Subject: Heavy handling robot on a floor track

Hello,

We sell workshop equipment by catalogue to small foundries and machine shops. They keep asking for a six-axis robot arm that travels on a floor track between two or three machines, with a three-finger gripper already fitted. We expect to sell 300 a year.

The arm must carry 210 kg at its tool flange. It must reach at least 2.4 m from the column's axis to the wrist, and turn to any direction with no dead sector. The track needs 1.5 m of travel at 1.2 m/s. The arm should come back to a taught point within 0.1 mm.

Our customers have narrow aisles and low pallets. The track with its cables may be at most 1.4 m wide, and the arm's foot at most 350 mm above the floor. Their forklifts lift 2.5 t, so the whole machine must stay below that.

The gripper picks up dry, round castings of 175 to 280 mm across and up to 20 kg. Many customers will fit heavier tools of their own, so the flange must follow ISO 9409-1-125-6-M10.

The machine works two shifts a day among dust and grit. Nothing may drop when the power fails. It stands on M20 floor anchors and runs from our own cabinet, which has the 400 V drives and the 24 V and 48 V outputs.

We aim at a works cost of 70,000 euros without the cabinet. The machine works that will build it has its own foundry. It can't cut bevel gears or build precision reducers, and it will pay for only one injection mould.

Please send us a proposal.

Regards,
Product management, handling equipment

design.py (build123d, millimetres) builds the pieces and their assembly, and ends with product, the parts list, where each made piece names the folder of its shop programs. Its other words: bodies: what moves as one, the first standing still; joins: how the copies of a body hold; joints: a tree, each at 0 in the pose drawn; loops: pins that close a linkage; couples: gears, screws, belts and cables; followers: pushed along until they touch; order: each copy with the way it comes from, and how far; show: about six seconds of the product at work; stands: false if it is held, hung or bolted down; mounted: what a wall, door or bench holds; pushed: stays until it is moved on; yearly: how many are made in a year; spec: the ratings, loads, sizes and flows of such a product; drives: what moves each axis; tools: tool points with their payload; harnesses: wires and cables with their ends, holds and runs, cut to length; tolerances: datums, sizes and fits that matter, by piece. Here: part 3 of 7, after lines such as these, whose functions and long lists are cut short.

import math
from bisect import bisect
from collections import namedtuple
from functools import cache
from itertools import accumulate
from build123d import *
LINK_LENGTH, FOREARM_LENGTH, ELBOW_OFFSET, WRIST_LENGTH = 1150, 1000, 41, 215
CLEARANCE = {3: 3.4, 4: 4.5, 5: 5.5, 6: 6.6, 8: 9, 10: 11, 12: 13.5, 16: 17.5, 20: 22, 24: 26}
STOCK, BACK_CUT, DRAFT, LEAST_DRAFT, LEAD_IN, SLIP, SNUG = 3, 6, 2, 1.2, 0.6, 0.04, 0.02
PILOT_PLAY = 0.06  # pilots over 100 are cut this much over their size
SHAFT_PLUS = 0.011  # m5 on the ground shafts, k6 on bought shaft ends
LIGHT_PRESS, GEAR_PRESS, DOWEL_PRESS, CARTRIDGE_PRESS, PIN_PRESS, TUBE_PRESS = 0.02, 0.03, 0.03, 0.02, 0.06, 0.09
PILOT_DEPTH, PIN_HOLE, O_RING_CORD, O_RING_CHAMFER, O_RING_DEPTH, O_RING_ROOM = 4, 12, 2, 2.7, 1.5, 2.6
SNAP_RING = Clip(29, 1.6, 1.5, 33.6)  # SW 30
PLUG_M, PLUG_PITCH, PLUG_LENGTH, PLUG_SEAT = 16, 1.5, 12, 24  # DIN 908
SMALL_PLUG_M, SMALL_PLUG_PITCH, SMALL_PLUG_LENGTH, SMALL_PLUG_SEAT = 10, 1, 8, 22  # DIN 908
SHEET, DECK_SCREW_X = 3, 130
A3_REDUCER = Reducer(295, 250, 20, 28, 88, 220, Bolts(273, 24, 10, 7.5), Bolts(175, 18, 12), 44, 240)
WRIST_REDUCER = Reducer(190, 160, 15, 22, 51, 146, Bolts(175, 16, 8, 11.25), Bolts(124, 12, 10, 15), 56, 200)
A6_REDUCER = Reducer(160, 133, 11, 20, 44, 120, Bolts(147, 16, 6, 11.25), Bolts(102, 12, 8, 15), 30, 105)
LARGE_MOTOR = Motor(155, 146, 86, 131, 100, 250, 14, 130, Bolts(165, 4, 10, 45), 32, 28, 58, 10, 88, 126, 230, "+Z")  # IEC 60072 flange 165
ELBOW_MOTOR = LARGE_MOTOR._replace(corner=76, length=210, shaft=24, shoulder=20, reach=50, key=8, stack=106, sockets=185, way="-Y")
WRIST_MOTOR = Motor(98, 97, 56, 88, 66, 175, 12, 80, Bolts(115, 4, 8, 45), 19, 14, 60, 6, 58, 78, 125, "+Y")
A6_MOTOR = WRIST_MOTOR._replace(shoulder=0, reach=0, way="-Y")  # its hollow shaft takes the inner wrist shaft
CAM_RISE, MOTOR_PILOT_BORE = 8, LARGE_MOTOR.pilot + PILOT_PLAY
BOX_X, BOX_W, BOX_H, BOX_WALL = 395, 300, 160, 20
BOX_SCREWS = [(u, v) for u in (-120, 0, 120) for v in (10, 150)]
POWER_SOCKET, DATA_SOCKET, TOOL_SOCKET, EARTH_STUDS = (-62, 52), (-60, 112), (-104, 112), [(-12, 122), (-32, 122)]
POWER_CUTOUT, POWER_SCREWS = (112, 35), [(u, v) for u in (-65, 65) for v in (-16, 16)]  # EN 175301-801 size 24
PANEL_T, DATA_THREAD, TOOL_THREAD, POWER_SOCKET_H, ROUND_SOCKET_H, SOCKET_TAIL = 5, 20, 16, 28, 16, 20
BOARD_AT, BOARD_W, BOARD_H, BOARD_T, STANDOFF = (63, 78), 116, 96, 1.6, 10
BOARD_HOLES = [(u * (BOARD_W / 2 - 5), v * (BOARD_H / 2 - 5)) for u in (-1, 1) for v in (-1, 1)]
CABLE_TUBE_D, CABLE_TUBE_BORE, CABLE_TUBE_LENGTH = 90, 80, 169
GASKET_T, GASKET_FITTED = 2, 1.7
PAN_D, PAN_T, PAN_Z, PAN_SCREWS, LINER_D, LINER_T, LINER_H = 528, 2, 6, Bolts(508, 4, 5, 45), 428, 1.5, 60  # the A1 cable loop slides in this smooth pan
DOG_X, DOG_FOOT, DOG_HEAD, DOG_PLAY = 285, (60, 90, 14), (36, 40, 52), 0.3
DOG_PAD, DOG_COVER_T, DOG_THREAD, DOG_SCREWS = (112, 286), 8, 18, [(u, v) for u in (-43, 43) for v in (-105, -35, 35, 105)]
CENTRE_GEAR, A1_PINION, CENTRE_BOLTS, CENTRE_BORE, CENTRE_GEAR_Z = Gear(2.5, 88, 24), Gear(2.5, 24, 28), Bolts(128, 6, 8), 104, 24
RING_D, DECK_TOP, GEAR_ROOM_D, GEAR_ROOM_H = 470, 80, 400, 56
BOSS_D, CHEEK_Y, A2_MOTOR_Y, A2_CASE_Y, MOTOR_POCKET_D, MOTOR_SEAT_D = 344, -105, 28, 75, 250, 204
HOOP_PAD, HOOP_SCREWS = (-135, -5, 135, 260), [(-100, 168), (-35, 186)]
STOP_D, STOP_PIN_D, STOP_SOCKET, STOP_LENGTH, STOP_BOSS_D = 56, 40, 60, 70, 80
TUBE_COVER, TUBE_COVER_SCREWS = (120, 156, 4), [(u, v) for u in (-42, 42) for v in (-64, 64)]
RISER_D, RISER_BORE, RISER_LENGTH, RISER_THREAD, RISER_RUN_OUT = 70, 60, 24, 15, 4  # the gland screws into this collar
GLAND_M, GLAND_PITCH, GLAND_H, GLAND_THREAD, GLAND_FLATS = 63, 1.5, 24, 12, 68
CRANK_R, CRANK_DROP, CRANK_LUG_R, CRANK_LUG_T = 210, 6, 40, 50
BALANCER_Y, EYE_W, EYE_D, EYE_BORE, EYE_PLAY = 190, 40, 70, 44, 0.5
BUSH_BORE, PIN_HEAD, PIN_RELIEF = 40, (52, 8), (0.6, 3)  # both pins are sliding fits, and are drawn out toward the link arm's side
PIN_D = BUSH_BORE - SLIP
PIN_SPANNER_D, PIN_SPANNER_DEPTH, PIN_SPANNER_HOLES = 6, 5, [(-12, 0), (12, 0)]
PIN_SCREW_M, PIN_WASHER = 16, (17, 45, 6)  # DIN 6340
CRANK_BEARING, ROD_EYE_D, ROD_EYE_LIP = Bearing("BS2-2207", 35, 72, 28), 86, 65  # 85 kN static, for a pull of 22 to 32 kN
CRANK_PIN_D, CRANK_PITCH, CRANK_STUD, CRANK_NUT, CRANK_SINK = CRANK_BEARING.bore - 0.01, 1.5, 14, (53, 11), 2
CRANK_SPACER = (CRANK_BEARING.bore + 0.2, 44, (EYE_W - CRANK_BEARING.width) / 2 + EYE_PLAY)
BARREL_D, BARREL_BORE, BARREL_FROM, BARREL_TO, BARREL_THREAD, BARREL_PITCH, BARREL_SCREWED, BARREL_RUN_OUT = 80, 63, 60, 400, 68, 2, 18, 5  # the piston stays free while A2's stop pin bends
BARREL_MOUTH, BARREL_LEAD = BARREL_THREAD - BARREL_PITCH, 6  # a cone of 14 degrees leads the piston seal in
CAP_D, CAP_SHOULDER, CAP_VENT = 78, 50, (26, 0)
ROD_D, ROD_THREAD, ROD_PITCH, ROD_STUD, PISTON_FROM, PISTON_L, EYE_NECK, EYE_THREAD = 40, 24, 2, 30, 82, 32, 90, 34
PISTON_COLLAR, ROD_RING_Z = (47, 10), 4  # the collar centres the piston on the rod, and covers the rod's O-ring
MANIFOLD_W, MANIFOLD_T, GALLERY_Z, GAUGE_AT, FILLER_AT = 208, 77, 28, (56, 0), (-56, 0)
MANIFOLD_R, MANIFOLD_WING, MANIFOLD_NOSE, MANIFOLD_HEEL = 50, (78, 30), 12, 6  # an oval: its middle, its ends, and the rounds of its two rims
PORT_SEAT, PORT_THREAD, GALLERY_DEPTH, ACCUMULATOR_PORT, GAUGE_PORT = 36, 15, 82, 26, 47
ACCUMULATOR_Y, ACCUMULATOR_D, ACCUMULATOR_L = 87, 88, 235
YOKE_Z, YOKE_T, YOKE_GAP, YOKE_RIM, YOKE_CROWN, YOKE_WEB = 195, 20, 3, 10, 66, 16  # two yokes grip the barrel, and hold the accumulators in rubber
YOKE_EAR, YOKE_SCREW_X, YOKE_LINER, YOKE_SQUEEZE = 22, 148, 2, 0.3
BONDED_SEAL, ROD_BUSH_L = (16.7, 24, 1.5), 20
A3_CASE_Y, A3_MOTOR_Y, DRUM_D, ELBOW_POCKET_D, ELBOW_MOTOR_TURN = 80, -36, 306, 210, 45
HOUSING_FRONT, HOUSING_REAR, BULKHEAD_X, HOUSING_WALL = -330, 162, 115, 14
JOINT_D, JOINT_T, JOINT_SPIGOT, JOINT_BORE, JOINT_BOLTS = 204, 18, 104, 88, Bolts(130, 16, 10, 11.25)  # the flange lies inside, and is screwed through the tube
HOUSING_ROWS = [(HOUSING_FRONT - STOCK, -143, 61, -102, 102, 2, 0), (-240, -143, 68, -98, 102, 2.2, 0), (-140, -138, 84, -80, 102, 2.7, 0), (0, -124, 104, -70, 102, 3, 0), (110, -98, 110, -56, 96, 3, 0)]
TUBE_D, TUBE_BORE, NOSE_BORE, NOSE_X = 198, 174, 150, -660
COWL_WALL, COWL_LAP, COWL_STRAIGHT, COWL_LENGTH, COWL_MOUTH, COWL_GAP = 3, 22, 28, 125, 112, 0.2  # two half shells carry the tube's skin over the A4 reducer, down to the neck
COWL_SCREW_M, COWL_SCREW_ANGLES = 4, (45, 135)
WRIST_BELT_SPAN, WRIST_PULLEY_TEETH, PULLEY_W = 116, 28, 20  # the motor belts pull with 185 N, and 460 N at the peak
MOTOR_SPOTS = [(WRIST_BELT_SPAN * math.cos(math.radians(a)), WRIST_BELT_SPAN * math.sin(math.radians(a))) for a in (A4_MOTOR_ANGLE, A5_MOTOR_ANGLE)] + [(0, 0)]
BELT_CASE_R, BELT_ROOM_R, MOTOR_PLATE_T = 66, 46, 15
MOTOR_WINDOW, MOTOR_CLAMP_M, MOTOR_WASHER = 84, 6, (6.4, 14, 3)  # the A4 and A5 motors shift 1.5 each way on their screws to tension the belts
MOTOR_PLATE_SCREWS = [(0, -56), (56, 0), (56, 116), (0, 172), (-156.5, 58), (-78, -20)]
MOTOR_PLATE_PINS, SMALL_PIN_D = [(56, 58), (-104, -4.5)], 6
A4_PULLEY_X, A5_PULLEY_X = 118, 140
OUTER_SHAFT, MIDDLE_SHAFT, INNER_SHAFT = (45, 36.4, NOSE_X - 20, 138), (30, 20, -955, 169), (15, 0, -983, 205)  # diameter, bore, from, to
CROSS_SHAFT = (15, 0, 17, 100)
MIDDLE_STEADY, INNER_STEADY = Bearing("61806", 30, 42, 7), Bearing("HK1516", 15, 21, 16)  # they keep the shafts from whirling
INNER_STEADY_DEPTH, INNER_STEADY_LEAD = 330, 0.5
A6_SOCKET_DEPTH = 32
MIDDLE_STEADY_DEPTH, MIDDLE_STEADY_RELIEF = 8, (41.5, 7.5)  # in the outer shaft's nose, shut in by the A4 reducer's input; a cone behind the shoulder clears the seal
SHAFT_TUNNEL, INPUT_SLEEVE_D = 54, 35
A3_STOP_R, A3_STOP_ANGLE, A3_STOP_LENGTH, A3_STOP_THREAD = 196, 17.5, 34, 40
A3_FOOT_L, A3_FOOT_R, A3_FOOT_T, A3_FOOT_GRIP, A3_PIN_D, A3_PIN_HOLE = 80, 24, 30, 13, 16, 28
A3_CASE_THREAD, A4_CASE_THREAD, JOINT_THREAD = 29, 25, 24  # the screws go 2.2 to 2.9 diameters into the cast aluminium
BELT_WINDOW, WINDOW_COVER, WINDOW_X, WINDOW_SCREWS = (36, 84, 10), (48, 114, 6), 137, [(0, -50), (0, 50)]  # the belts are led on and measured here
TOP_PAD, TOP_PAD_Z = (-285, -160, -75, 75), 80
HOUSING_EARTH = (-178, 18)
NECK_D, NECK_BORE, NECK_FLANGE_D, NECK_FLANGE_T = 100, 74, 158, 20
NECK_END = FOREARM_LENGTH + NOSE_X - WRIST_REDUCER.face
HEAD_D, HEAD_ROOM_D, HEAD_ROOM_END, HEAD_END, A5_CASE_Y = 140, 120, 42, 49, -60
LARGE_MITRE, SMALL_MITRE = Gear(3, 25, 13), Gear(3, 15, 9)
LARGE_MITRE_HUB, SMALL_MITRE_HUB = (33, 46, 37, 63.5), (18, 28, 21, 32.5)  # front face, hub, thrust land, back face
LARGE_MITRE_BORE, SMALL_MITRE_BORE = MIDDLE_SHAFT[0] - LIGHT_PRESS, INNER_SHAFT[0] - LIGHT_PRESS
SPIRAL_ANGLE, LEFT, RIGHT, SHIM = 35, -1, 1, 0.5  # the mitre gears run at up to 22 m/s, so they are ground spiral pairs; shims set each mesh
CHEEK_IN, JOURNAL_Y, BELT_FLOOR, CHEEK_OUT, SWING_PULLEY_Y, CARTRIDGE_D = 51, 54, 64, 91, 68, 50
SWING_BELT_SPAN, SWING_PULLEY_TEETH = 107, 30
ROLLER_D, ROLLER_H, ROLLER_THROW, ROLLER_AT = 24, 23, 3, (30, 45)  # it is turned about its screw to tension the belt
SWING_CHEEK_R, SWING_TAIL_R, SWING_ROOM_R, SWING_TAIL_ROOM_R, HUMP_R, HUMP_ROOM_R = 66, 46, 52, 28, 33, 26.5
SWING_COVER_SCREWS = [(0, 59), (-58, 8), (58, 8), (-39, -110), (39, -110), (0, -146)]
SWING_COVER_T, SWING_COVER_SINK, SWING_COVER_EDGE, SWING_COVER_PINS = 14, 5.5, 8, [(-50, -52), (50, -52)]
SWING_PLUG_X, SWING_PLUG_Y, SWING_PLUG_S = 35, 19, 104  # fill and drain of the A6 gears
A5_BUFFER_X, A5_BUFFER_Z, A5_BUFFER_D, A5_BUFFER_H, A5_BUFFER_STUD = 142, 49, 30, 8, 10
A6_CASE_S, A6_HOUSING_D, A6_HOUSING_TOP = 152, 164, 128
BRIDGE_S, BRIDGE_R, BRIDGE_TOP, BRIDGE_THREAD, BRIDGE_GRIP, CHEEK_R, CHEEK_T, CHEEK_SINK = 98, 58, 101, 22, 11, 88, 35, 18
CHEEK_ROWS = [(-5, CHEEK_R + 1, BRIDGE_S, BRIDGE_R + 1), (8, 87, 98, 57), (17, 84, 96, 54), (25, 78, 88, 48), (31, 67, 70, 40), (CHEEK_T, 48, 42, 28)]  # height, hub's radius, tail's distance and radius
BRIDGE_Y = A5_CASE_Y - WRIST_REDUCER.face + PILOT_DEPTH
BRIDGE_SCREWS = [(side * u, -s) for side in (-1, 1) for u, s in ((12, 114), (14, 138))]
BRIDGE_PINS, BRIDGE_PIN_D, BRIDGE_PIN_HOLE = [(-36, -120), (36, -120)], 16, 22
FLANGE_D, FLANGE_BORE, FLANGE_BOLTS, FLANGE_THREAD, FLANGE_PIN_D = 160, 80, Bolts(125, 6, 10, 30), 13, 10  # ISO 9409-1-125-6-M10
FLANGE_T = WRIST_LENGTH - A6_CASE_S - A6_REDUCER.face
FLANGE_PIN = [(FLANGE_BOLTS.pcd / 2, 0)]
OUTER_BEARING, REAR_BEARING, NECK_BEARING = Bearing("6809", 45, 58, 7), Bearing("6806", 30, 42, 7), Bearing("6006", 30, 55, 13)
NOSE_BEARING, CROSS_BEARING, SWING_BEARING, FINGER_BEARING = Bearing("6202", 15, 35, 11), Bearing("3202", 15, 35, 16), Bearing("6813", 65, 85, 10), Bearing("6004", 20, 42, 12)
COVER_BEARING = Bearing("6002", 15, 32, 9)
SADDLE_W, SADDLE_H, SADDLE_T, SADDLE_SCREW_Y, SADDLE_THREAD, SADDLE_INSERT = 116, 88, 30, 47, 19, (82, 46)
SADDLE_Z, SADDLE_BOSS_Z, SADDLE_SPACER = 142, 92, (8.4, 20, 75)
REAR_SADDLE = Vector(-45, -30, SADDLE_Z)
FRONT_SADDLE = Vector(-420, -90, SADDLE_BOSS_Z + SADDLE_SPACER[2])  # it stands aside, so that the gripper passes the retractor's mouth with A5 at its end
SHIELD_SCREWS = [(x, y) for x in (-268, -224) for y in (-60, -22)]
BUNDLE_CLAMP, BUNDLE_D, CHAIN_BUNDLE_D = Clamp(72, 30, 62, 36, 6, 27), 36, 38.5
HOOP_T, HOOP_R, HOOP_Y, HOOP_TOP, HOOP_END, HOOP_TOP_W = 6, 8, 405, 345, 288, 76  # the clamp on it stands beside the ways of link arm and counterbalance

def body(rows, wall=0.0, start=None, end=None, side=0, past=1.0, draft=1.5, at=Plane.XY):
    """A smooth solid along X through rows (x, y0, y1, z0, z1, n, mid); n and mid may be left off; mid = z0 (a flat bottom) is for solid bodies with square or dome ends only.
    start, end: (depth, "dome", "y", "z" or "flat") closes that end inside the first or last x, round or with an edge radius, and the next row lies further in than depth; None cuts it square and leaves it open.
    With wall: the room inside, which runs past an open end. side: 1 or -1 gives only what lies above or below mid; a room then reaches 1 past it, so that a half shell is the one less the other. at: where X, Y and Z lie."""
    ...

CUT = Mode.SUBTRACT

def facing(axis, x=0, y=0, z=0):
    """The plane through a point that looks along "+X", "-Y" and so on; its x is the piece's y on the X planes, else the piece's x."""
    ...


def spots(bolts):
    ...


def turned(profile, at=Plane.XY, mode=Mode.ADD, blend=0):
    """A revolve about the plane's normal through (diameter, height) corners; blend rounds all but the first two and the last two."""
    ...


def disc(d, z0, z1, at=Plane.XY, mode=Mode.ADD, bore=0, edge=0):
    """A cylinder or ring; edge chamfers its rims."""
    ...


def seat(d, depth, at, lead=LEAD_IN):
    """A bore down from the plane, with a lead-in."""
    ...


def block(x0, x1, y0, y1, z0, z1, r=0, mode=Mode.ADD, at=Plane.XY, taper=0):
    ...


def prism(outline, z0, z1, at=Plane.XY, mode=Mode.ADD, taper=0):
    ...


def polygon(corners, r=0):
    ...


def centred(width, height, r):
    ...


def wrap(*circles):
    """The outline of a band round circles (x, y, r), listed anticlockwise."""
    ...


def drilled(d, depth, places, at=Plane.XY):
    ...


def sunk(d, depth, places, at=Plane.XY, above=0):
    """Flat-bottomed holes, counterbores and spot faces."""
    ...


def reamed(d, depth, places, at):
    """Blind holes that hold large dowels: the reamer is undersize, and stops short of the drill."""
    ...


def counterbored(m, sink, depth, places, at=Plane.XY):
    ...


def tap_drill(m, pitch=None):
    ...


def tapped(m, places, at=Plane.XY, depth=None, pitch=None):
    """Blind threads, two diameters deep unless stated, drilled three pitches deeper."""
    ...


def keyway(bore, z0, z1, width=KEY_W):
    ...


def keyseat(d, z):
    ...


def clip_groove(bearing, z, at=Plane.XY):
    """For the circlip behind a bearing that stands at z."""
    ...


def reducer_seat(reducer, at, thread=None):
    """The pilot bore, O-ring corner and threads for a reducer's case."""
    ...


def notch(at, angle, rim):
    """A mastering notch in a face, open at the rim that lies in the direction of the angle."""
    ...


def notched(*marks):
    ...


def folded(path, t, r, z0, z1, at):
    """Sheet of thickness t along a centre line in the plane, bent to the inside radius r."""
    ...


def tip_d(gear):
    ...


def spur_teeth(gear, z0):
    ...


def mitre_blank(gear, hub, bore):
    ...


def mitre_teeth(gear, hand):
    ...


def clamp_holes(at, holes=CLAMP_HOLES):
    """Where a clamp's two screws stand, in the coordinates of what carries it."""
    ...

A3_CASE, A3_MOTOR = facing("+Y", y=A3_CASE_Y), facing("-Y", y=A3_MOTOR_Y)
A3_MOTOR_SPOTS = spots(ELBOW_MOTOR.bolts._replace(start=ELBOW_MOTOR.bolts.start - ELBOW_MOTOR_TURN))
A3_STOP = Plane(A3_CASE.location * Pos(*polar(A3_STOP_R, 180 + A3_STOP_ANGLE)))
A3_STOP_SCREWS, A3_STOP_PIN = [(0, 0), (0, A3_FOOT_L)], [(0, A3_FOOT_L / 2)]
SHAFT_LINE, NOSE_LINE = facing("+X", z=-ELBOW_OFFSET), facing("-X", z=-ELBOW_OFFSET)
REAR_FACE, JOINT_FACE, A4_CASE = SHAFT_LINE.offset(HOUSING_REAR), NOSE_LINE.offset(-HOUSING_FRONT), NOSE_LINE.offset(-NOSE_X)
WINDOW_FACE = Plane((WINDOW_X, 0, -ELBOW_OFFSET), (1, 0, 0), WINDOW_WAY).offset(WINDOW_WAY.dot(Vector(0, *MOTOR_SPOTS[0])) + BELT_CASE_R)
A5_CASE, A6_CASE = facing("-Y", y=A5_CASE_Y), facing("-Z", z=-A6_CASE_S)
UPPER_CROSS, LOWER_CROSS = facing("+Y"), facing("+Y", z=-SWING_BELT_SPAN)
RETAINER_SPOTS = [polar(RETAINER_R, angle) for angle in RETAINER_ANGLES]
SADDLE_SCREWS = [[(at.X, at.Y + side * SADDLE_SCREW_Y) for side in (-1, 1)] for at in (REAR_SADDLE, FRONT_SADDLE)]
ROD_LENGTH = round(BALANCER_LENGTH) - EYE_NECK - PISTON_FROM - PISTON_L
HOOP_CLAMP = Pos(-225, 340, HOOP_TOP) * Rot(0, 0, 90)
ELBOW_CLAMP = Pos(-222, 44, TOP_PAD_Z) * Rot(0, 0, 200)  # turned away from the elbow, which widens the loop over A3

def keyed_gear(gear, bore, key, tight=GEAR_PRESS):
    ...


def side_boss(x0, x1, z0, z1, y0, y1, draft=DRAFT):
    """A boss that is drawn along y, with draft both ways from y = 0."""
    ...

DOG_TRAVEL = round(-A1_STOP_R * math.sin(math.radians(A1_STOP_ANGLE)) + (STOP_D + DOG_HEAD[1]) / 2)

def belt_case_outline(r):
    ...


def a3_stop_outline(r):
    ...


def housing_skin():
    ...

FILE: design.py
@cache
def housing_rooms():
    seat_y = A3_MOTOR_Y - STOCK
    with BuildPart() as room:
        add(body(HOUSING_ROWS, HOUSING_WALL, at=Plane.XZ))
        block(-295, -60, -120, 120, -160, TOP_PAD_Z - 22, mode=Mode.INTERSECT)
        turned([(0, -120), (ELBOW_POCKET_D + 28, -120), (ELBOW_POCKET_D + 28, -24), (DRUM_D - 20, -14), (DRUM_D + 4, 120), (0, 120)], facing("+Y"), CUT)
        for r, depth in ((A3_FOOT_R + 16, HOUSING_WALL), (A3_FOOT_R - 6, A3_STOP_THREAD + 13)):  # metal under the stop
            prism(a3_stop_outline(r), -depth, 20, A3_STOP, CUT)
        turned([(0, 340), (JOINT_BORE, 340), (JOINT_BORE, 280), (0, 280)], NOSE_LINE)
        disc(SHAFT_TUNNEL, -160, BULKHEAD_X - 14, SHAFT_LINE)
        disc(ELBOW_MOTOR.pilot - 2 * STOCK, seat_y - 1, 0, facing("+Y"))
        turned([(0, A3_CASE_Y + STOCK), (A3_REDUCER.spigot - 2 * STOCK, A3_CASE_Y + STOCK), (A3_REDUCER.spigot - 2 * STOCK, 48), (DRUM_D - 46, 28), (DRUM_D - 46, -4), (100, -4), (0, -4)], facing("+Y"), blend=8)
        block(BULKHEAD_X - 12, 200, -50, 56, -150, 150, mode=CUT)
        turned([(0, -170), (ELBOW_POCKET_D + 4, -170), (ELBOW_POCKET_D, seat_y), (100, seat_y), (0, seat_y)], facing("+Y"), blend=2)
        prism(belt_case_outline(BELT_ROOM_R), BULKHEAD_X, HOUSING_REAR + STOCK, SHAFT_LINE)
        prism(centred(*BELT_WINDOW), BELT_ROOM_R - BELT_CASE_R - 1, 0, WINDOW_FACE)
    return room.part


SADDLE_FLAT = (REAR_SADDLE.X - 35, REAR_SADDLE.X + 50, REAR_SADDLE.Y - 80, REAR_SADDLE.Y + SADDLE_W / 2 + 6)
HOUSING_NOTCH, TUBE_NOTCH = notch(A3_CASE, -90, DRUM_D / 2 - 3), notch(Plane.XY.offset(TUBE_D / 2 - COWL_WALL - ELBOW_OFFSET), 180, -NOSE_X)

def make_arm_housing():
    pad = Plane.XY.offset(TOP_PAD_Z)
    with BuildPart() as housing:
        add(housing_skin())
        add(housing_rooms(), mode=CUT)
        disc(DRUM_D + 10, 0, 30, A3_CASE, CUT)
        prism(a3_stop_outline(A3_FOOT_R + 4), 0, 30, A3_STOP, CUT)
        reducer_seat(A3_REDUCER, A3_CASE, A3_CASE_THREAD)
        tapped(16, A3_STOP_SCREWS, A3_STOP, A3_STOP_THREAD)
        reamed(A3_PIN_D, A3_PIN_HOLE, A3_STOP_PIN, A3_STOP)
        tapped(5, WINDOW_SCREWS, WINDOW_FACE)
        notched(HOUSING_NOTCH)
        disc(MOTOR_SEAT_D, 0, 10, A3_MOTOR, CUT)
        seat(MOTOR_PILOT_BORE, PILOT_DEPTH, A3_MOTOR)
        tapped(10, A3_MOTOR_SPOTS, A3_MOTOR)
        disc(JOINT_D + 10, 0, 20, JOINT_FACE, CUT)
        seat(JOINT_SPIGOT + PILOT_PLAY, PILOT_DEPTH + 1, JOINT_FACE)
        tapped(JOINT_BOLTS.m, spots(JOINT_BOLTS), JOINT_FACE, JOINT_THREAD)
        prism(belt_case_outline(BELT_CASE_R + 5), 0, 10, REAR_FACE, CUT)
        seat(OUTER_BEARING.od, OUTER_BEARING.width + 1, SHAFT_LINE.offset(BULKHEAD_X))
        disc(SHAFT_TUNNEL - 1, BULKHEAD_X - 20, BULKHEAD_X, SHAFT_LINE, CUT)
        tapped(8, MOTOR_PLATE_SCREWS, REAR_FACE)
        drilled(SMALL_PIN_D, PIN_HOLE, MOTOR_PLATE_PINS, REAR_FACE)
        block(TOP_PAD[0] - 4, TOP_PAD[1] + 4, -100, 100, TOP_PAD_Z, TOP_PAD_Z + 20, mode=CUT)
        tapped(6, [*SHIELD_SCREWS, *clamp_holes(ELBOW_CLAMP), HOUSING_EARTH], pad)
        block(*SADDLE_FLAT, SADDLE_Z, SADDLE_Z + 20, r=12, mode=CUT)
        tapped(8, SADDLE_SCREWS[0], Plane.XY.offset(SADDLE_Z))
    return housing.part


@cache
def tube_skin():
    start, rear, nose = -HOUSING_FRONT - PILOT_DEPTH - STOCK, -HOUSING_FRONT, -NOSE_X
    with BuildPart() as skin:
        turned([(0, start), (JOINT_D, start), (JOINT_D, rear + 30), (TUBE_D, nose - 50), (TUBE_D, nose + STOCK), (0, nose + STOCK)], NOSE_LINE)
        side_boss(FRONT_SADDLE.X - 15, FRONT_SADDLE.X + 15, 32, SADDLE_BOSS_Z + STOCK + 2, FRONT_SADDLE.Y - SADDLE_W / 2 - 2, 20, LEAST_DRAFT)
    return skin.part


@cache
def tube_rooms():
    rear, nose, cored = -HOUSING_FRONT, -NOSE_X, JOINT_BORE - 2 * STOCK
    flange = rear + JOINT_T + STOCK
    with BuildPart() as room:
        turned([(0, rear - 10), (cored, rear - 10), (cored, flange), (NOSE_BORE + 6, flange), (TUBE_BORE, flange + 25), (TUBE_BORE, nose - 65), (NOSE_BORE, nose - 35), (NOSE_BORE, nose + 10), (0, nose + 10)], NOSE_LINE)
    return room.part


COWL_SEAT_D = TUBE_D - 2 * COWL_WALL
COWL_HOLES = [Plane(Rot(0, 0, angle) * facing("+X", TUBE_D / 2, 0, -COWL_LAP / 2).location) for angle in COWL_SCREW_ANGLES]
COWL_PLACES = [A4_CASE.location * Rot(0, 0, turn) for turn in (-90, 90)]
COWL_THREADS = [Plane(at * hole.location).offset(-COWL_WALL) for at in COWL_PLACES for hole in COWL_HOLES]


def make_forearm_tube():
    with BuildPart() as tube:
        add(tube_skin())
        add(tube_rooms(), mode=CUT)
        spigot = JOINT_SPIGOT - SLIP
        turned([(0, -PILOT_DEPTH), (spigot - 2 * LEAD_IN, -PILOT_DEPTH), (spigot, LEAD_IN - PILOT_DEPTH), (spigot, 0), (JOINT_D + 10, 0), (JOINT_D + 10, -20), (0, -20)], JOINT_FACE, CUT)
        disc(JOINT_BORE, -PILOT_DEPTH, JOINT_T, JOINT_FACE, CUT)
        disc(NOSE_BORE, JOINT_T, JOINT_T + BACK_CUT, JOINT_FACE, CUT)
        disc(JOINT_D, -COWL_LAP, 0, A4_CASE, CUT, bore=COWL_SEAT_D)
        for at in COWL_THREADS:
            tapped(COWL_SCREW_M, [(0, 0)], at)
        sunk(CLEARANCE[JOINT_BOLTS.m], JOINT_T, spots(JOINT_BOLTS), JOINT_FACE.offset(JOINT_T))
        disc(JOINT_D, 0, 10, A4_CASE, CUT)
        reducer_seat(WRIST_REDUCER, A4_CASE, A4_CASE_THREAD)
        notched(TUBE_NOTCH)
        block(FRONT_SADDLE.X - 30, FRONT_SADDLE.X + 30, -TUBE_D, TUBE_D, SADDLE_BOSS_Z, SADDLE_BOSS_Z + 20, mode=CUT)
        tapped(8, SADDLE_SCREWS[1], Plane.XY.offset(SADDLE_BOSS_Z), SADDLE_THREAD)
    return tube.part


def cowl_line(inset):
    """The cowl's outline from its rear rim to its mouth, so far under its skin: straight, then one arc."""
    drop, run = (TUBE_D - COWL_MOUTH) / 2, COWL_LENGTH - COWL_STRAIGHT
    sweep_r = (run ** 2 + drop ** 2) / (2 * drop)
    with BuildLine(mode=Mode.PRIVATE) as line:
        Line((TUBE_D / 2 - inset, 3 * COWL_GAP - inset / 10 - COWL_LAP), (TUBE_D / 2 - inset, COWL_STRAIGHT))
        CenterArc((TUBE_D / 2 - sweep_r, COWL_STRAIGHT), sweep_r - inset, 0, math.degrees(math.asin(run / sweep_r)))
    return line.wire()


def cowl_blank():
    outside, inside = cowl_line(0), cowl_line(COWL_WALL)
    with BuildPart() as shell:
        with BuildSketch(Plane.XZ):
            with BuildLine():
                add([outside, inside])
                for end in (0, 1):
                    Line(outside @ end, inside @ end)
            make_face()
        revolve(axis=Axis.Z, revolution_arc=180)
        split(bisect_by=facing("+Y", y=COWL_GAP))
    return shell.part


def make_nose_cowl():
    with BuildPart() as cowl:
        add(cowl_blank())
        for at in COWL_HOLES:
            sunk(CLEARANCE[COWL_SCREW_M], 2 * COWL_WALL, [(0, 0)], at)
    return cowl.part


JOURNAL_END = JOURNAL_Y + SWING_BEARING.width
CROSS_SEAT_Y, CROSS_LIP_D = SMALL_MITRE_HUB[3] + SHIM, 31
CROSS_SEAT_D = CROSS_BEARING.od + CARTRIDGE_PRESS / 2  # ground over by what the cartridge's press fit takes back
NECK_SEAT_X, NECK_SEAT_END, NECK_LIP_D = LARGE_MITRE_HUB[3] + SHIM, 90, 49
A5_BUFFERS = [facing("+Z", A5_BUFFER_X, 0, A5_BUFFER_Z), facing("-Z", A5_BUFFER_X, 0, -A5_BUFFER_Z)]


@cache
def head_skin():
    face, end, flange = A5_CASE_Y - STOCK, NECK_END + PILOT_DEPTH + STOCK, NECK_END - NECK_FLANGE_T
    with BuildPart() as skin:
        turned([(0, face), (194, face), (194, -36), (HEAD_D, -24), (HEAD_D, HEAD_END - 4), (HEAD_D - 14, HEAD_END + STOCK), (78, HEAD_END + STOCK + 2), (72, JOURNAL_END + STOCK), (0, JOURNAL_END + STOCK + 2)], UPPER_CROSS)
        turned([(0, 20), (NECK_D, 20), (NECK_D, flange - 8), (NECK_D + 8, flange - STOCK), (NECK_FLANGE_D, flange - 1), (NECK_FLANGE_D, end), (0, end)], Plane.YZ)
        for at in A5_BUFFERS:
            turned([(0, -10), (A5_BUFFER_D + 8, -10), (A5_BUFFER_D + 2, STOCK), (0, STOCK)], at)
    return skin.part


@cache
def head_rooms():
    face = A5_CASE_Y - STOCK
    with BuildPart() as room:
        turned([(0, face), (154, face), (152, -48), (HEAD_ROOM_D, -40), (HEAD_ROOM_D, HEAD_ROOM_END - 6), (HEAD_ROOM_D - 12, HEAD_ROOM_END), (0, HEAD_ROOM_END)], UPPER_CROSS)
        turned([(0, NECK_END + 10), (NECK_BORE, NECK_END + 10), (NECK_BORE, NECK_SEAT_END), (30, NECK_SEAT_END), (0, NECK_SEAT_END)], Plane.YZ, blend=5)
    return room.part


HEAD_PLUG, HEAD_DRAIN = facing("-X", 2 - HEAD_D / 2, 10), facing("-Z", 0, 10, 2 - HEAD_D / 2)
HEAD_NOTCHES = [notch(Plane.XY.offset(NECK_FLANGE_D / 2), 0, NECK_END + PILOT_DEPTH), notch(A5_CASE, 90, WRIST_REDUCER.od / 2 + 2)]


def make_wrist_head():
    rear, journal = Plane.YZ.offset(NECK_END + PILOT_DEPTH), SWING_BEARING.bore
    with BuildPart() as head:
        add(head_skin())
        add(head_rooms(), mode=CUT)
        disc(210, 0, 10, A5_CASE, CUT)
        reducer_seat(WRIST_REDUCER, A5_CASE)
        turned([(0, JOURNAL_END), (journal - 2 * LEAD_IN, JOURNAL_END), (journal, JOURNAL_END - LEAD_IN), (journal, JOURNAL_Y), (journal + 7, JOURNAL_Y), (journal + 7, HEAD_END),
                (HEAD_D + 10, HEAD_END), (HEAD_D + 10, 90), (0, 90)], UPPER_CROSS, CUT)
        seat(CARTRIDGE_D, JOURNAL_END - HEAD_ROOM_END, UPPER_CROSS.offset(JOURNAL_END))
        disc(NECK_FLANGE_D + 10, 0, 10, rear, CUT)
        seat(WRIST_REDUCER.out + PILOT_PLAY, PILOT_DEPTH, rear)
        disc(NECK_FLANGE_D + 10, NECK_END - NECK_FLANGE_T - BACK_CUT, NECK_END - NECK_FLANGE_T, Plane.YZ, CUT, bore=NECK_D + 6)
        sunk(CLEARANCE[10], NECK_FLANGE_T, spots(WRIST_REDUCER.out_bolts), Plane.YZ.offset(NECK_END))
        disc(NECK_BEARING.od, NECK_SEAT_X, NECK_SEAT_END + 1, Plane.YZ, CUT)
        disc(NECK_LIP_D, 50, NECK_SEAT_END, Plane.YZ, CUT)
        clip_groove(NECK_BEARING, NECK_SEAT_X, Plane.YZ)
        for port in (HEAD_PLUG, HEAD_DRAIN):
            sunk(PLUG_SEAT, 0, [(0, 0)], port, above=5)
            sunk(PLUG_M, 14, [(0, 0)], port)
        for at in A5_BUFFERS:
            sunk(A5_BUFFER_D + 8, 0, [(0, 0)], at, above=5)
            sunk(8, 14, [(0, 0)], at)
        notched(*HEAD_NOTCHES)
    return head.part


SWING_PLUGS = [facing(axis, side * SWING_PLUG_X, SWING_PLUG_Y, -SWING_PLUG_S) for axis, side in (("-X", -1), ("+X", 1))]
SWING_NOTCH, CHEEK_NOTCH, FLANGE_NOTCH = notch(A6_CASE, 180, A6_HOUSING_D / 2), notch(facing("-Z"), -90, CHEEK_R), notch(facing("-Z", z=-PILOT_DEPTH), 180, FLANGE_D / 2)


def swing_cheek_outline():
    return wrap((0, 0, SWING_CHEEK_R), (0, -SWING_BELT_SPAN, SWING_TAIL_R))


def swing_room_outline():
    return wrap((0, 0, SWING_ROOM_R), (0, -SWING_BELT_SPAN, SWING_TAIL_ROOM_R))


def bridge_outline(r, top):
    """Round below, like the side cheek's tail, under a low roof."""
    eaves = -top - 2 * r * math.tan(math.radians(LEAST_DRAFT))
    with BuildSketch() as plan:
        with Locations((0, r - BRIDGE_S - BRIDGE_R)):
            Circle(r)
        Polygon((-2 * r, eaves), (0, -top), (2 * r, eaves), (2 * r, 0), (-2 * r, 0), align=None, mode=CUT)
        corners = plan.vertices().sort_by(Axis.X)
        fillet([corners[0], corners[-1]], 6)
    return plan.sketch


@cache
def swing_skin():
    bottom = -A6_CASE_S - STOCK
    hump, slope = wrap((0, -SWING_BELT_SPAN, HUMP_R), (0, -SWING_BELT_SPAN - 8, HUMP_R + 4)), math.tan(math.radians(LEAST_DRAFT))

    with BuildPart() as skin:
        for outline, y0, y1 in ((swing_cheek_outline(), CHEEK_IN, CHEEK_OUT + STOCK), (hump, -6, BELT_FLOOR)):
            prism(outline, -y0, -y1, Plane.XZ)
            prism(polygon([(-70, y0 - 1), (70, y0 - 1), (70, y0 + 70 * slope), (0, y0), (-70, y0 + 70 * slope)]), bottom, 70, mode=CUT)
        turned([(0, bottom), (A6_HOUSING_D, bottom), (A6_HOUSING_D, -A6_HOUSING_TOP), (80, 10 - A6_HOUSING_TOP), (0, 12 - A6_HOUSING_TOP)], blend=5)
        for port in SWING_PLUGS:
            turned([(0, -8), (SMALL_PLUG_SEAT, -8), (SMALL_PLUG_SEAT - 4, STOCK), (0, STOCK)], port)
        narrow, wide = bridge_outline(BRIDGE_R - 6, BRIDGE_TOP + 9), bridge_outline(BRIDGE_R, BRIDGE_TOP)
        loft([Plane.XZ.offset(y) * outline for y, outline in ((0, narrow), (36, narrow), (70, wide), (STOCK - BRIDGE_Y, wide))], ruled=True)
        split(bisect_by=Plane.XY.offset(bottom))
    return skin.part


@cache
def swing_rooms():
    with BuildPart() as room:
        prism(wrap((0, -SWING_BELT_SPAN, HUMP_ROOM_R), (0, -A6_CASE_S - 10, HUMP_ROOM_R + 2)), -4, -CROSS_SEAT_Y, Plane.XZ)
        disc(2 * HUMP_ROOM_R, -SWING_BELT_SPAN - 8, -A6_CASE_S - 10)
    return room.part


def make_swing_frame():
    outside, bridge = facing("-Y", y=CHEEK_OUT), facing("-Y", y=BRIDGE_Y)
    with BuildPart() as frame:
        add(swing_skin())
        add(swing_rooms(), mode=CUT)
        split(bisect_by=A6_CASE, keep=Keep.BOTTOM)
        split(bisect_by=bridge, keep=Keep.BOTTOM)
        split(bisect_by=outside)
        reducer_seat(A6_REDUCER, A6_CASE)
        prism(swing_room_outline(), 0, CHEEK_OUT - BELT_FLOOR, outside, CUT)
        seat(SWING_BEARING.od, BELT_FLOOR - JOURNAL_Y, UPPER_CROSS.offset(BELT_FLOOR))
        disc(SWING_BEARING.od - 6, CHEEK_IN - 1, BELT_FLOOR, UPPER_CROSS, CUT)
        seat(CARTRIDGE_D, BELT_FLOOR - CROSS_SEAT_Y, LOWER_CROSS.offset(BELT_FLOOR))
        tapped(5, [(u, -v) for u, v in SWING_COVER_SCREWS], UPPER_CROSS.offset(CHEEK_OUT))
        sunk(5, BELT_FLOOR - CHEEK_IN, [*RETAINER_SPOTS, ROLLER_AT], UPPER_CROSS.offset(BELT_FLOOR))
        tapped(12, BRIDGE_SCREWS, bridge, BRIDGE_THREAD)
        reamed(BRIDGE_PIN_D, BRIDGE_PIN_HOLE, BRIDGE_PINS, bridge)
        drilled(SMALL_PIN_D, PIN_HOLE, [(u, -v) for u, v in SWING_COVER_PINS], UPPER_CROSS.offset(CHEEK_OUT))
        for port in SWING_PLUGS:
            sunk(SMALL_PLUG_SEAT, 0, [(0, 0)], port, above=5)
            sunk(SMALL_PLUG_M, 12, [(0, 0)], port)
        notched(SWING_NOTCH)
    return frame.part


# Machined and sheet pieces of the arm


BOARD_SPOTS = [(BOARD_AT[0] + u, BOARD_AT[1] + v) for u, v in BOARD_HOLES]
POWER_SPOTS = [(POWER_SOCKET[0] + u, POWER_SOCKET[1] + v) for u, v in POWER_SCREWS]


def make_connector_plate():
    with BuildPart() as plate:
        with BuildSketch():
            with Locations((0, BOX_H / 2)):
                RectangleRounded(BOX_W - 20, BOX_H - 2, 8)
            with Locations(POWER_SOCKET):
                RectangleRounded(*POWER_CUTOUT, 3, mode=CUT)
            for d, places in ((CLEARANCE[6], BOX_SCREWS), (4, POWER_SPOTS), (3, BOARD_SPOTS), (DATA_THREAD, [DATA_SOCKET]), (TOOL_THREAD, [TOOL_SOCKET]), (6, EARTH_STUDS)):
                with Locations(*places):
                    Circle(d / 2, mode=CUT)
        extrude(amount=PANEL_T)
    return plate.part


def make_panel_gasket():
    with BuildPart() as gasket:
        with BuildSketch():
            with Locations((0, BOX_H / 2)):
                RectangleRounded(BOX_W - 20, BOX_H - 2, 8)
                RectangleRounded(BOX_W - 2 * BOX_WALL, BOX_H - 2 * BOX_WALL + 4, 12, mode=CUT)
            with Locations(*BOX_SCREWS):
                Circle(CLEARANCE[6] / 2, mode=CUT)
        extrude(amount=GASKET_T)
    return gasket.part


def make_loop_pan():
    with BuildPart() as pan:
        disc(PAN_D, 0, PAN_T)
        with Locations(*spots(PAN_SCREWS)):
            Hole(CLEARANCE[PAN_SCREWS.m] / 2)
    return pan.part


def make_loop_liner():
    with BuildPart() as liner:
        disc(LINER_D, 0, LINER_H, bore=LINER_D - 2 * LINER_T)
    return liner.part


def dog_outlines():
    return centred(*DOG_HEAD[:2], 3), centred(*DOG_FOOT[:2], 9)


def make_stop_dog():
    head, foot = dog_outlines()
    with BuildPart() as dog:
        prism(foot, 0, DOG_FOOT[2] - DOG_PLAY)
        prism(head, 0, DOG_HEAD[2])
    return dog.part


def make_stop_cover():
    with BuildPart() as cover:
        with BuildSketch():
            RectangleRounded(*DOG_PAD, 10)
            RectangleRounded(DOG_HEAD[0] + 2, DOG_HEAD[1] + 2 * DOG_TRAVEL + 2, 3, mode=CUT)
            with Locations(*DOG_SCREWS):
                Circle(CLEARANCE[10] / 2, mode=CUT)
        extrude(amount=DOG_COVER_T)
    return cover.part


def make_stop_pin():
    with BuildPart() as pin:
        disc(STOP_PIN_D + PIN_PRESS, -STOP_SOCKET, STOP_LENGTH, edge=1.5)
    return pin.part


def make_a3_stop():
    height = A3_FOOT_T + A3_STOP_LENGTH
    with BuildPart() as stop:
        prism(a3_stop_outline(A3_FOOT_R), 0, A3_FOOT_T)
        disc(STOP_PIN_D, 0, height)
        counterbored(16, height - A3_FOOT_GRIP, height, A3_STOP_SCREWS, Plane.XY.offset(height))
        with Locations(*A3_STOP_PIN):
            Hole(A3_PIN_D / 2)
    return stop.part


def stop_buffer(length):
    """It is stretched over its pin."""
    return ring(STOP_PIN_D - 1, STOP_D, length)


def make_tube_cover():
    with BuildPart() as cover:
        prism(centred(*TUBE_COVER[:2], 14), 0, TUBE_COVER[2])
        Hole(RISER_BORE / 2)
        with Locations(*TUBE_COVER_SCREWS):
            Hole(CLEARANCE[6] / 2)
    return cover.part


def make_cable_riser():
    with BuildPart() as riser:
        disc(RISER_D, 0, RISER_LENGTH, bore=RISER_BORE)
        seat(GLAND_M, RISER_THREAD + RISER_RUN_OUT, Plane.XY.offset(RISER_LENGTH))
    return riser.part


def make_cable_gland():
    with BuildPart() as gland:
        hexagon(GLAND_FLATS, 0, 8)
        disc(GLAND_FLATS - 2, 0, GLAND_H, edge=2)
        disc(GLAND_M, -GLAND_THREAD, 0)
        Hole(BUNDLE_D / 2)
    return gland.part


def make_window_cover():
    with BuildPart() as cover:
        prism(centred(*WINDOW_COVER), 0, SHEET)
        with Locations(*WINDOW_SCREWS):
            Hole(CLEARANCE[5] / 2)
    return cover.part


def make_resolver_board():
    with BuildPart() as board:
        with BuildSketch():
            Rectangle(BOARD_W, BOARD_H)
            with Locations(*BOARD_HOLES):
                Circle(3.2 / 2, mode=CUT)
        extrude(amount=BOARD_T)
    return board.part


def make_cable_tube():
    with BuildPart() as tube:
        disc(CABLE_TUBE_D + TUBE_PRESS, 0, CABLE_TUBE_LENGTH, bore=CABLE_TUBE_BORE, edge=1.5)
    return tube.part


CENTRE_SINK = 9


def make_centre_gear():
    with BuildPart() as gear:
        disc(tip_d(CENTRE_GEAR), 0, CENTRE_GEAR.width, bore=CENTRE_BORE, edge=LEAD_IN)
        counterbored(CENTRE_BOLTS.m, CENTRE_SINK, CENTRE_GEAR.width, spots(CENTRE_BOLTS), Plane.XY.offset(CENTRE_GEAR.width))
        spur_teeth(CENTRE_GEAR, 0)
    return gear.part


def make_a1_pinion():
    return keyed_gear(A1_PINION, LARGE_MOTOR.shaft, LARGE_MOTOR.key)


SMALL_KEY_AT, LARGE_KEY_AT, SNAP_RING_X = 25.5, 54, NECK_SEAT_X + NECK_BEARING.width - FOREARM_LENGTH
OUTER_KEYS = (OUTER_SHAFT[2] + MIDDLE_STEADY_DEPTH + 12, A4_PULLEY_X + PULLEY_W / 2)
MIDDLE_KEYS = (LARGE_KEY_AT - FOREARM_LENGTH, A5_PULLEY_X + PULLEY_W / 2)
INNER_KEYS = (SMALL_KEY_AT - FOREARM_LENGTH, INNER_SHAFT[3] - 12)
CROSS_KEYS = (SMALL_KEY_AT, SWING_PULLEY_Y + PULLEY_W / 2)


def keyed_shaft(sizes, keys):
    d, bore, z0, z1 = sizes
    with BuildPart() as shaft:
        disc(d if bore else d + SHAFT_PLUS, z0, z1, bore=bore)
        chamfer([e for e in shaft.edges().filter_by(GeomType.CIRCLE) if e.radius > d / 2 - 0.1], 0.4)
        for z in keys:
            keyseat(d, z)
    return shaft.part


OUTER_NOSE, OUTER_SEAT = facing("-Z", z=OUTER_SHAFT[2]), (MIDDLE_STEADY.od - LIGHT_PRESS, OUTER_SHAFT[2], OUTER_SHAFT[2] + MIDDLE_STEADY_DEPTH)
MIDDLE_LEAD, MIDDLE_SEAT = (INNER_STEADY.od + INNER_STEADY_LEAD, INNER_STEADY_DEPTH - INNER_STEADY.width - 1), (INNER_STEADY.od - LIGHT_PRESS, INNER_STEADY_DEPTH)
MIDDLE_ENDS = [facing("-Z", z=MIDDLE_SHAFT[2]), facing("+Z", z=MIDDLE_SHAFT[3])]
INNER_MOTOR_END = (INNER_SHAFT[0] - SNUG, INNER_SHAFT[3] - A6_SOCKET_DEPTH, INNER_SHAFT[3])


def make_outer_shaft():
    with BuildPart() as shaft:
        add(keyed_shaft(OUTER_SHAFT, OUTER_KEYS))
        drilled(*MIDDLE_STEADY_RELIEF, [(0, 0)], OUTER_NOSE)
        disc(*OUTER_SEAT, mode=CUT)
    return shaft.part


def make_middle_shaft():
    with BuildPart() as shaft:
        add(keyed_shaft(MIDDLE_SHAFT, MIDDLE_KEYS))
        for end in MIDDLE_ENDS:
            drilled(*MIDDLE_LEAD, [(0, 0)], end)
            sunk(*MIDDLE_SEAT, [(0, 0)], end)
        disc(SNAP_RING.rim, SNAP_RING_X, SNAP_RING_X + SNAP_RING.width, mode=CUT, bore=SNAP_RING.groove)
    return shaft.part


def make_inner_shaft():
    d, z0, z1 = INNER_MOTOR_END
    with BuildPart() as shaft:
        add(keyed_shaft(INNER_SHAFT, INNER_KEYS))
        disc(INNER_SHAFT[0] + 1, z0, z1, mode=CUT, bore=d)
    return shaft.part


def make_cross_shaft():
    return keyed_shaft(CROSS_SHAFT, CROSS_KEYS)


def make_large_mitre_gear(hand):
    with BuildPart() as gear:
        mitre_blank(LARGE_MITRE, LARGE_MITRE_HUB, LARGE_MITRE_BORE)
        seat(NOSE_BEARING.od - LIGHT_PRESS, NOSE_BEARING.width, facing("-Z", z=LARGE_MITRE_HUB[0]))
        mitre_teeth(LARGE_MITRE, hand)
        keyway(MIDDLE_SHAFT[0], 0, LARGE_MITRE_HUB[3])
    return gear.part


def make_small_mitre_gear(hand):
    with BuildPart() as gear:
        mitre_blank(SMALL_MITRE, SMALL_MITRE_HUB, SMALL_MITRE_BORE)
        mitre_teeth(SMALL_MITRE, hand)
        keyway(INNER_SHAFT[0], 0, SMALL_MITRE_HUB[3])
    return gear.part


def make_bearing_cartridge():
    d, nose, top = CARTRIDGE_D + CARTRIDGE_PRESS, CROSS_SEAT_Y - 3, BELT_FLOOR + 2
    with BuildPart() as cartridge:
        turned([(CROSS_LIP_D, nose), (d - 2 * LEAD_IN, nose), (d, nose + LEAD_IN), (d, BELT_FLOOR), (CARTRIDGE_D + 4, BELT_FLOOR), (CARTRIDGE_D + 4, top), (CROSS_LIP_D, top)])
        seat(CROSS_SEAT_D, top - CROSS_SEAT_Y, Plane.XY.offset(top))
        clip_groove(CROSS_BEARING, CROSS_SEAT_Y)
    return cartridge.part


MOTOR_CLAMP_SPOTS = [(x + u, y + v) for x, y in MOTOR_SPOTS[:2] for u, v in spots(WRIST_MOTOR.bolts)]


def make_motor_plate():
    top = Plane.XY.offset(MOTOR_PLATE_T)
    with BuildPart() as plate:
        prism(belt_case_outline(BELT_CASE_R), 0, MOTOR_PLATE_T)
        counterbored(8, CENTRE_SINK, MOTOR_PLATE_T, MOTOR_PLATE_SCREWS, top)
        sunk(SMALL_PIN_D, MOTOR_PLATE_T, MOTOR_PLATE_PINS, top)
        sunk(MOTOR_WINDOW, MOTOR_PLATE_T, MOTOR_SPOTS[:2], top)
        sunk(MOTOR_CLAMP_M, MOTOR_PLATE_T, MOTOR_CLAMP_SPOTS, top)
        seat(A6_MOTOR.pilot, PILOT_DEPTH, top)
        sunk(A6_MOTOR.bolts.m, MOTOR_PLATE_T, spots(A6_MOTOR.bolts), top)
        seat(REAR_BEARING.od, REAR_BEARING.width, facing("-Z"))
        Hole(REAR_BEARING.od / 2 - 2)
    return plate.part


@cache
def cheek_skin():
    """A domed arm of the fork, round about A5 and about its tail."""
    with BuildPart() as skin:
        loft([Plane.XY.offset(z) * wrap((0, 0, hub), (0, -down, tail)) for z, hub, down, tail in CHEEK_ROWS])
    return skin.part


def make_side_cheek():
    top = Plane.XY.offset(CHEEK_T)
    with BuildPart() as cheek:
        add(cheek_skin())
        split(bisect_by=Plane.XY)
        seat(WRIST_REDUCER.out + PILOT_PLAY, PILOT_DEPTH, facing("-Z"))
        counterbored(10, CHEEK_SINK, CHEEK_T, spots(WRIST_REDUCER.out_bolts), top)
        counterbored(12, CHEEK_T - BRIDGE_GRIP, CHEEK_T, BRIDGE_SCREWS, top)
        sunk(BRIDGE_PIN_D, CHEEK_T, BRIDGE_PINS, top)
        notched(CHEEK_NOTCH)
    return cheek.part


COVER_BEARING_SPOTS = [(0, 0), (0, -SWING_BELT_SPAN)]

def make_belt_cover():
    inside = Plane.XY.offset(SWING_COVER_T)
    with BuildPart() as cover:
        prism(swing_cheek_outline(), 0, SWING_COVER_T)
        fillet(cover.edges().group_by(Axis.Z)[0], SWING_COVER_EDGE)
        for u, v in COVER_BEARING_SPOTS:
            seat(COVER_BEARING.od, COVER_BEARING.width, facing("+Z", u, v, SWING_COVER_T))
        sunk(COVER_BEARING.od - 4, COVER_BEARING.width + 1, COVER_BEARING_SPOTS, inside)
        counterbored(5, SWING_COVER_SINK, SWING_COVER_T, [(u, -v) for u, v in SWING_COVER_SCREWS], facing("-Z"))
        sunk(SMALL_PIN_D, SWING_COVER_T, SWING_COVER_PINS, inside)
    return cover.part


def make_tool_flange():
    top = Plane.XY.offset(FLANGE_T)
    with BuildPart() as flange:
        disc(FLANGE_D, -PILOT_DEPTH, FLANGE_T, bore=FLANGE_BORE, edge=1)
        seat(A6_REDUCER.out, PILOT_DEPTH, facing("-Z", z=-PILOT_DEPTH))
        counterbored(8, CENTRE_SINK, FLANGE_T, spots(A6_REDUCER.out_bolts), top)
        tapped(FLANGE_BOLTS.m, spots(FLANGE_BOLTS), top, FLANGE_THREAD)
        drilled(FLANGE_PIN_D, PIN_HOLE, FLANGE_PIN, top)
        notched(FLANGE_NOTCH)
    return flange.part


HOOP_PATH = [(HOOP_PAD[2] + 8, DECK_TOP + HOOP_T / 2), (HOOP_Y, DECK_TOP + HOOP_T / 2), (HOOP_Y, HOOP_TOP - HOOP_T / 2), (HOOP_END, HOOP_TOP - HOOP_T / 2)]


def make_conduit_bracket():
    x0, x1, top = HOOP_PAD[0] + 8, HOOP_PAD[1] - 8, HOOP_CLAMP.position.X
    low, high, half = DECK_TOP + 30, HOOP_TOP - 30, HOOP_TOP_W / 2
    outline = [(x0, 0), (x1, 0), (x1, low), (top + half, high), (top + half, 500), (top - half, 500), (top - half, high), (x0, low)]
    with BuildPart() as bracket:
        folded(HOOP_PATH, HOOP_T, HOOP_R, -300, 0, Plane.YZ)
        prism(polygon(outline, 10), 0, -HOOP_Y - HOOP_T, Plane.XZ, Mode.INTERSECT)
        sunk(CLEARANCE[10], HOOP_T, HOOP_SCREWS, Plane.XY.offset(DECK_TOP + HOOP_T))
        sunk(6, HOOP_T, clamp_holes(HOOP_CLAMP), Plane.XY.offset(HOOP_TOP))
    return bracket.part


# Counterbalance


def stud(d, pitch, root, tip):
    """Corners of a male thread, from the shoulder through its relief to its chamfered tip."""
    way, core = math.copysign(1, tip - root), d - 1.5 * pitch
    return [(core, root), (core, root + way * 2 * pitch), (d, root + way * 2 * pitch), (d, tip - way * 0.75 * pitch), (core, tip)]


def make_balancer_barrel():
    def end(z, way):
        step = z + way * (BARREL_SCREWED + BARREL_RUN_OUT)
        return [(BARREL_THREAD + 2 * O_RING_CHAMFER, z), (BARREL_THREAD, z + way * O_RING_CHAMFER), (BARREL_THREAD, step), (BARREL_MOUTH, step), (BARREL_BORE, step + way * BARREL_LEAD)]

    with BuildPart() as barrel:
        turned([(BARREL_D, BARREL_FROM), (BARREL_D, BARREL_TO), *end(BARREL_TO, -1), *end(BARREL_FROM, 1)[::-1]])
    return barrel.part


def barrel_cap_blank():
    plug = BARREL_FROM + BARREL_SCREWED
    with BuildPart() as blank:
        turned([(0, -EYE_D / 2), (EYE_D / 2, -EYE_D / 2), (CAP_D, -12), (CAP_D, BARREL_FROM), *stud(BARREL_THREAD, BARREL_PITCH, BARREL_FROM, plug), (0, plug)])
    return blank.part


def make_barrel_cap():
    with BuildPart() as cap:
        add(barrel_cap_blank())
        for side in (-1, 1):
            block(side * EYE_W / 2, side * CAP_D, -CAP_D, CAP_D, -EYE_D, CAP_SHOULDER, mode=CUT)
        seat(EYE_BORE, EYE_W, facing("+X", EYE_W / 2))
        sunk(4, BARREL_FROM + BARREL_SCREWED - CAP_SHOULDER, [CAP_VENT], Plane.XY.offset(BARREL_FROM + BARREL_SCREWED))  # the idle side breathes here
    return cap.part


ROD_SEAL, ROD_WIPER, PISTON_SEAL, ROD_RING = (ROD_D, 50, 7), (ROD_D, 48, 4), (53, BARREL_BORE, 7), ROD_D - 2 * O_RING_DEPTH
ROD_BUSH_Z, ROD_SEAL_Z, ROD_WIPER_Z, PISTON_SEAL_Z, GLAND_LAND = GALLERY_Z + 8, MANIFOLD_T - 18, MANIFOLD_T - 7, 18, ROD_D + 0.2
MANIFOLD_ENDS = [facing("+X", MANIFOLD_W / 2, 0, GALLERY_Z), facing("-X", -MANIFOLD_W / 2, 0, GALLERY_Z)]
ACCUMULATOR_SPOTS = [(-ACCUMULATOR_Y, 0), (ACCUMULATOR_Y, 0)]


def manifold_outline():
    out, r = MANIFOLD_WING
    return wrap((out, 0, r), (0, 0, MANIFOLD_R), (-out, 0, r), (0, 0, MANIFOLD_R))


def manifold_blank():
    with BuildPart() as blank:
        prism(manifold_outline(), 0, MANIFOLD_T)
        fillet(blank.edges().group_by(Axis.Z)[-1], MANIFOLD_NOSE)
        fillet(blank.edges().group_by(Axis.Z)[0], MANIFOLD_HEEL)
        turned([(0, 0), (BARREL_THREAD, 0), *stud(BARREL_THREAD, BARREL_PITCH, 0, -BARREL_SCREWED)[-2:], (0, -BARREL_SCREWED)])
        seat(GLAND_LAND, MANIFOLD_T, Plane.XY.offset(MANIFOLD_T))
        disc(ROD_D + 8, -BARREL_SCREWED, ROD_BUSH_Z, mode=CUT)
        seat(EYE_BORE, ROD_BUSH_L, facing("-Z", z=ROD_BUSH_Z))
        for (_, od, width), z in ((ROD_SEAL, ROD_SEAL_Z), (ROD_WIPER, ROD_WIPER_Z)):
            disc(od, z, z + width, mode=CUT)
    return blank.part


def make_balancer_head():
    core = tap_drill(PLUG_M, PLUG_PITCH)
    with BuildPart() as head:
        add(manifold_blank())
        for end in MANIFOLD_ENDS:
            sunk(PORT_SEAT, 0, [(0, 0)], end, above=10)
        ports = [(end, [(0, 0)], GALLERY_DEPTH) for end in MANIFOLD_ENDS]
        for at, places, depth in ports + [(facing("-Z"), ACCUMULATOR_SPOTS, ACCUMULATOR_PORT), (Plane.XY.offset(MANIFOLD_T), [GAUGE_AT, FILLER_AT], GAUGE_PORT)]:
            drilled(core, depth, places, at)
            sunk(PLUG_M, PORT_THREAD, places, at)
    return head.part


def make_piston():
    with BuildPart() as piston:
        disc(BARREL_BORE - 2 * SLIP, 0, PISTON_L, bore=ROD_THREAD, edge=1)
        disc(PISTON_COLLAR[0], PISTON_L, PISTON_L + PISTON_COLLAR[1])
        seat(ROD_D, PISTON_COLLAR[1], Plane.XY.offset(PISTON_L + PISTON_COLLAR[1]), 1.2)
        disc(BARREL_BORE, PISTON_SEAL_Z, PISTON_SEAL_Z + PISTON_SEAL[2], mode=CUT, bore=PISTON_SEAL[0])
    return piston.part


def make_piston_rod():
    d = ROD_D - SLIP
    with BuildPart() as rod:
        turned([(0, -ROD_STUD), *stud(ROD_THREAD, ROD_PITCH, 0, -ROD_STUD)[::-1], (d - 2, 0), (d, 3), (d, ROD_LENGTH - 3), (d - 2, ROD_LENGTH),
                *stud(ROD_THREAD, ROD_PITCH, ROD_LENGTH, ROD_LENGTH + ROD_STUD), (0, ROD_LENGTH + ROD_STUD)])
        disc(ROD_D + 1, ROD_RING_Z, ROD_RING_Z + O_RING_ROOM, mode=CUT, bore=ROD_RING)
    return rod.part


def rod_eye_outline():
    return wrap((0, 0, ROD_EYE_D / 2), (-16, 5 - EYE_NECK, 5), (16, 5 - EYE_NECK, 5))


EYE_FACE, EYE_SEAT_DEPTH = facing("-X", -EYE_W / 2), (EYE_W + CRANK_BEARING.width) / 2


def make_rod_eye():
    with BuildPart() as eye:
        prism(rod_eye_outline(), -EYE_W / 2, EYE_W / 2, Plane.YZ)
        sunk(ROD_EYE_LIP, EYE_W, [(0, 0)], EYE_FACE)
        seat(CRANK_BEARING.od, EYE_SEAT_DEPTH, EYE_FACE)
        clip_groove(CRANK_BEARING, -EYE_SEAT_DEPTH, EYE_FACE)
        tapped(ROD_THREAD, [(0, 0)], facing("-Z", z=-EYE_NECK), EYE_THREAD, ROD_PITCH)
    return eye.part


PIN_LENGTH = CRANK_LUG_T + EYE_W + 2 * EYE_PLAY
CRANK_GRIP = CRANK_LUG_T - CRANK_SINK + CRANK_SPACER[2] + CRANK_BEARING.width
CRANK_SHANK = CRANK_GRIP - 2


def pin_blank(d, tip):
    """z = 0 is the underside of the head; tip: the corners of the far end."""
    (head, height), (less, width) = PIN_HEAD, PIN_RELIEF
    with BuildPart() as blank:
        turned([(0, height), (head - 2, height), (head, height - 1), (head, 0), (d - less, 0), (d - less, -width), (d, -width), *tip, (0, tip[-1][1])])
    return blank.part


PIVOT_TIP, CRANK_TIP = [(PIN_D - 2, -PIN_LENGTH)], stud(CRANK_BEARING.bore, CRANK_PITCH, -CRANK_SHANK, -CRANK_SHANK - CRANK_STUD)


def make_pivot_pin():
    with BuildPart() as pin:
        add(pin_blank(PIN_D, [(PIN_D, 1 - PIN_LENGTH), *PIVOT_TIP]))
        tapped(PIN_SCREW_M, [(0, 0)], facing("-Z", z=-PIN_LENGTH))
        drilled(PIN_SPANNER_D, PIN_SPANNER_DEPTH, PIN_SPANNER_HOLES, Plane.XY.offset(PIN_HEAD[1]))
    return pin.part


def make_crank_pin():
    with BuildPart() as pin:
        add(pin_blank(CRANK_PIN_D, [(CRANK_PIN_D, -CRANK_SHANK), *CRANK_TIP]))
        drilled(PIN_SPANNER_D, PIN_SPANNER_DEPTH, PIN_SPANNER_HOLES, Plane.XY.offset(PIN_HEAD[1]))
    return pin.part


def make_crank_spacer():
    with BuildPart() as spacer:
        disc(CRANK_SPACER[1], 0, CRANK_SPACER[2], bore=CRANK_SPACER[0], edge=0.3)
    return spacer.part


YOKE_EARS, YOKE_SPOTS = facing("+Y", y=YOKE_EAR), [(-YOKE_SCREW_X, 0), (YOKE_SCREW_X, 0)]


def make_accumulator_yoke():
    cradle, length = ACCUMULATOR_D / 2 + YOKE_LINER, 2 * (YOKE_SCREW_X + YOKE_RIM)
    with BuildPart() as yoke:
        with BuildSketch():
            add(wrap((ACCUMULATOR_Y, 0, cradle + YOKE_RIM), (0, 0, YOKE_CROWN), (-ACCUMULATOR_Y, 0, cradle + YOKE_RIM)))
            RectangleRounded(length, 2 * YOKE_EAR, 3)
            with Locations((0, YOKE_GAP)):
                Rectangle(length, YOKE_CROWN, align=(Align.CENTER, Align.MIN), mode=Mode.INTERSECT)
            Rectangle(2 * ACCUMULATOR_Y, 2 * YOKE_WEB, mode=CUT)
            Circle(BARREL_D / 2, mode=CUT)
            with Locations(*ACCUMULATOR_SPOTS):
                Circle(cradle, mode=CUT)
        extrude(amount=YOKE_T / 2, both=True)
        sunk(CLEARANCE[8], YOKE_EAR, YOKE_SPOTS, YOKE_EARS)
    return yoke.part
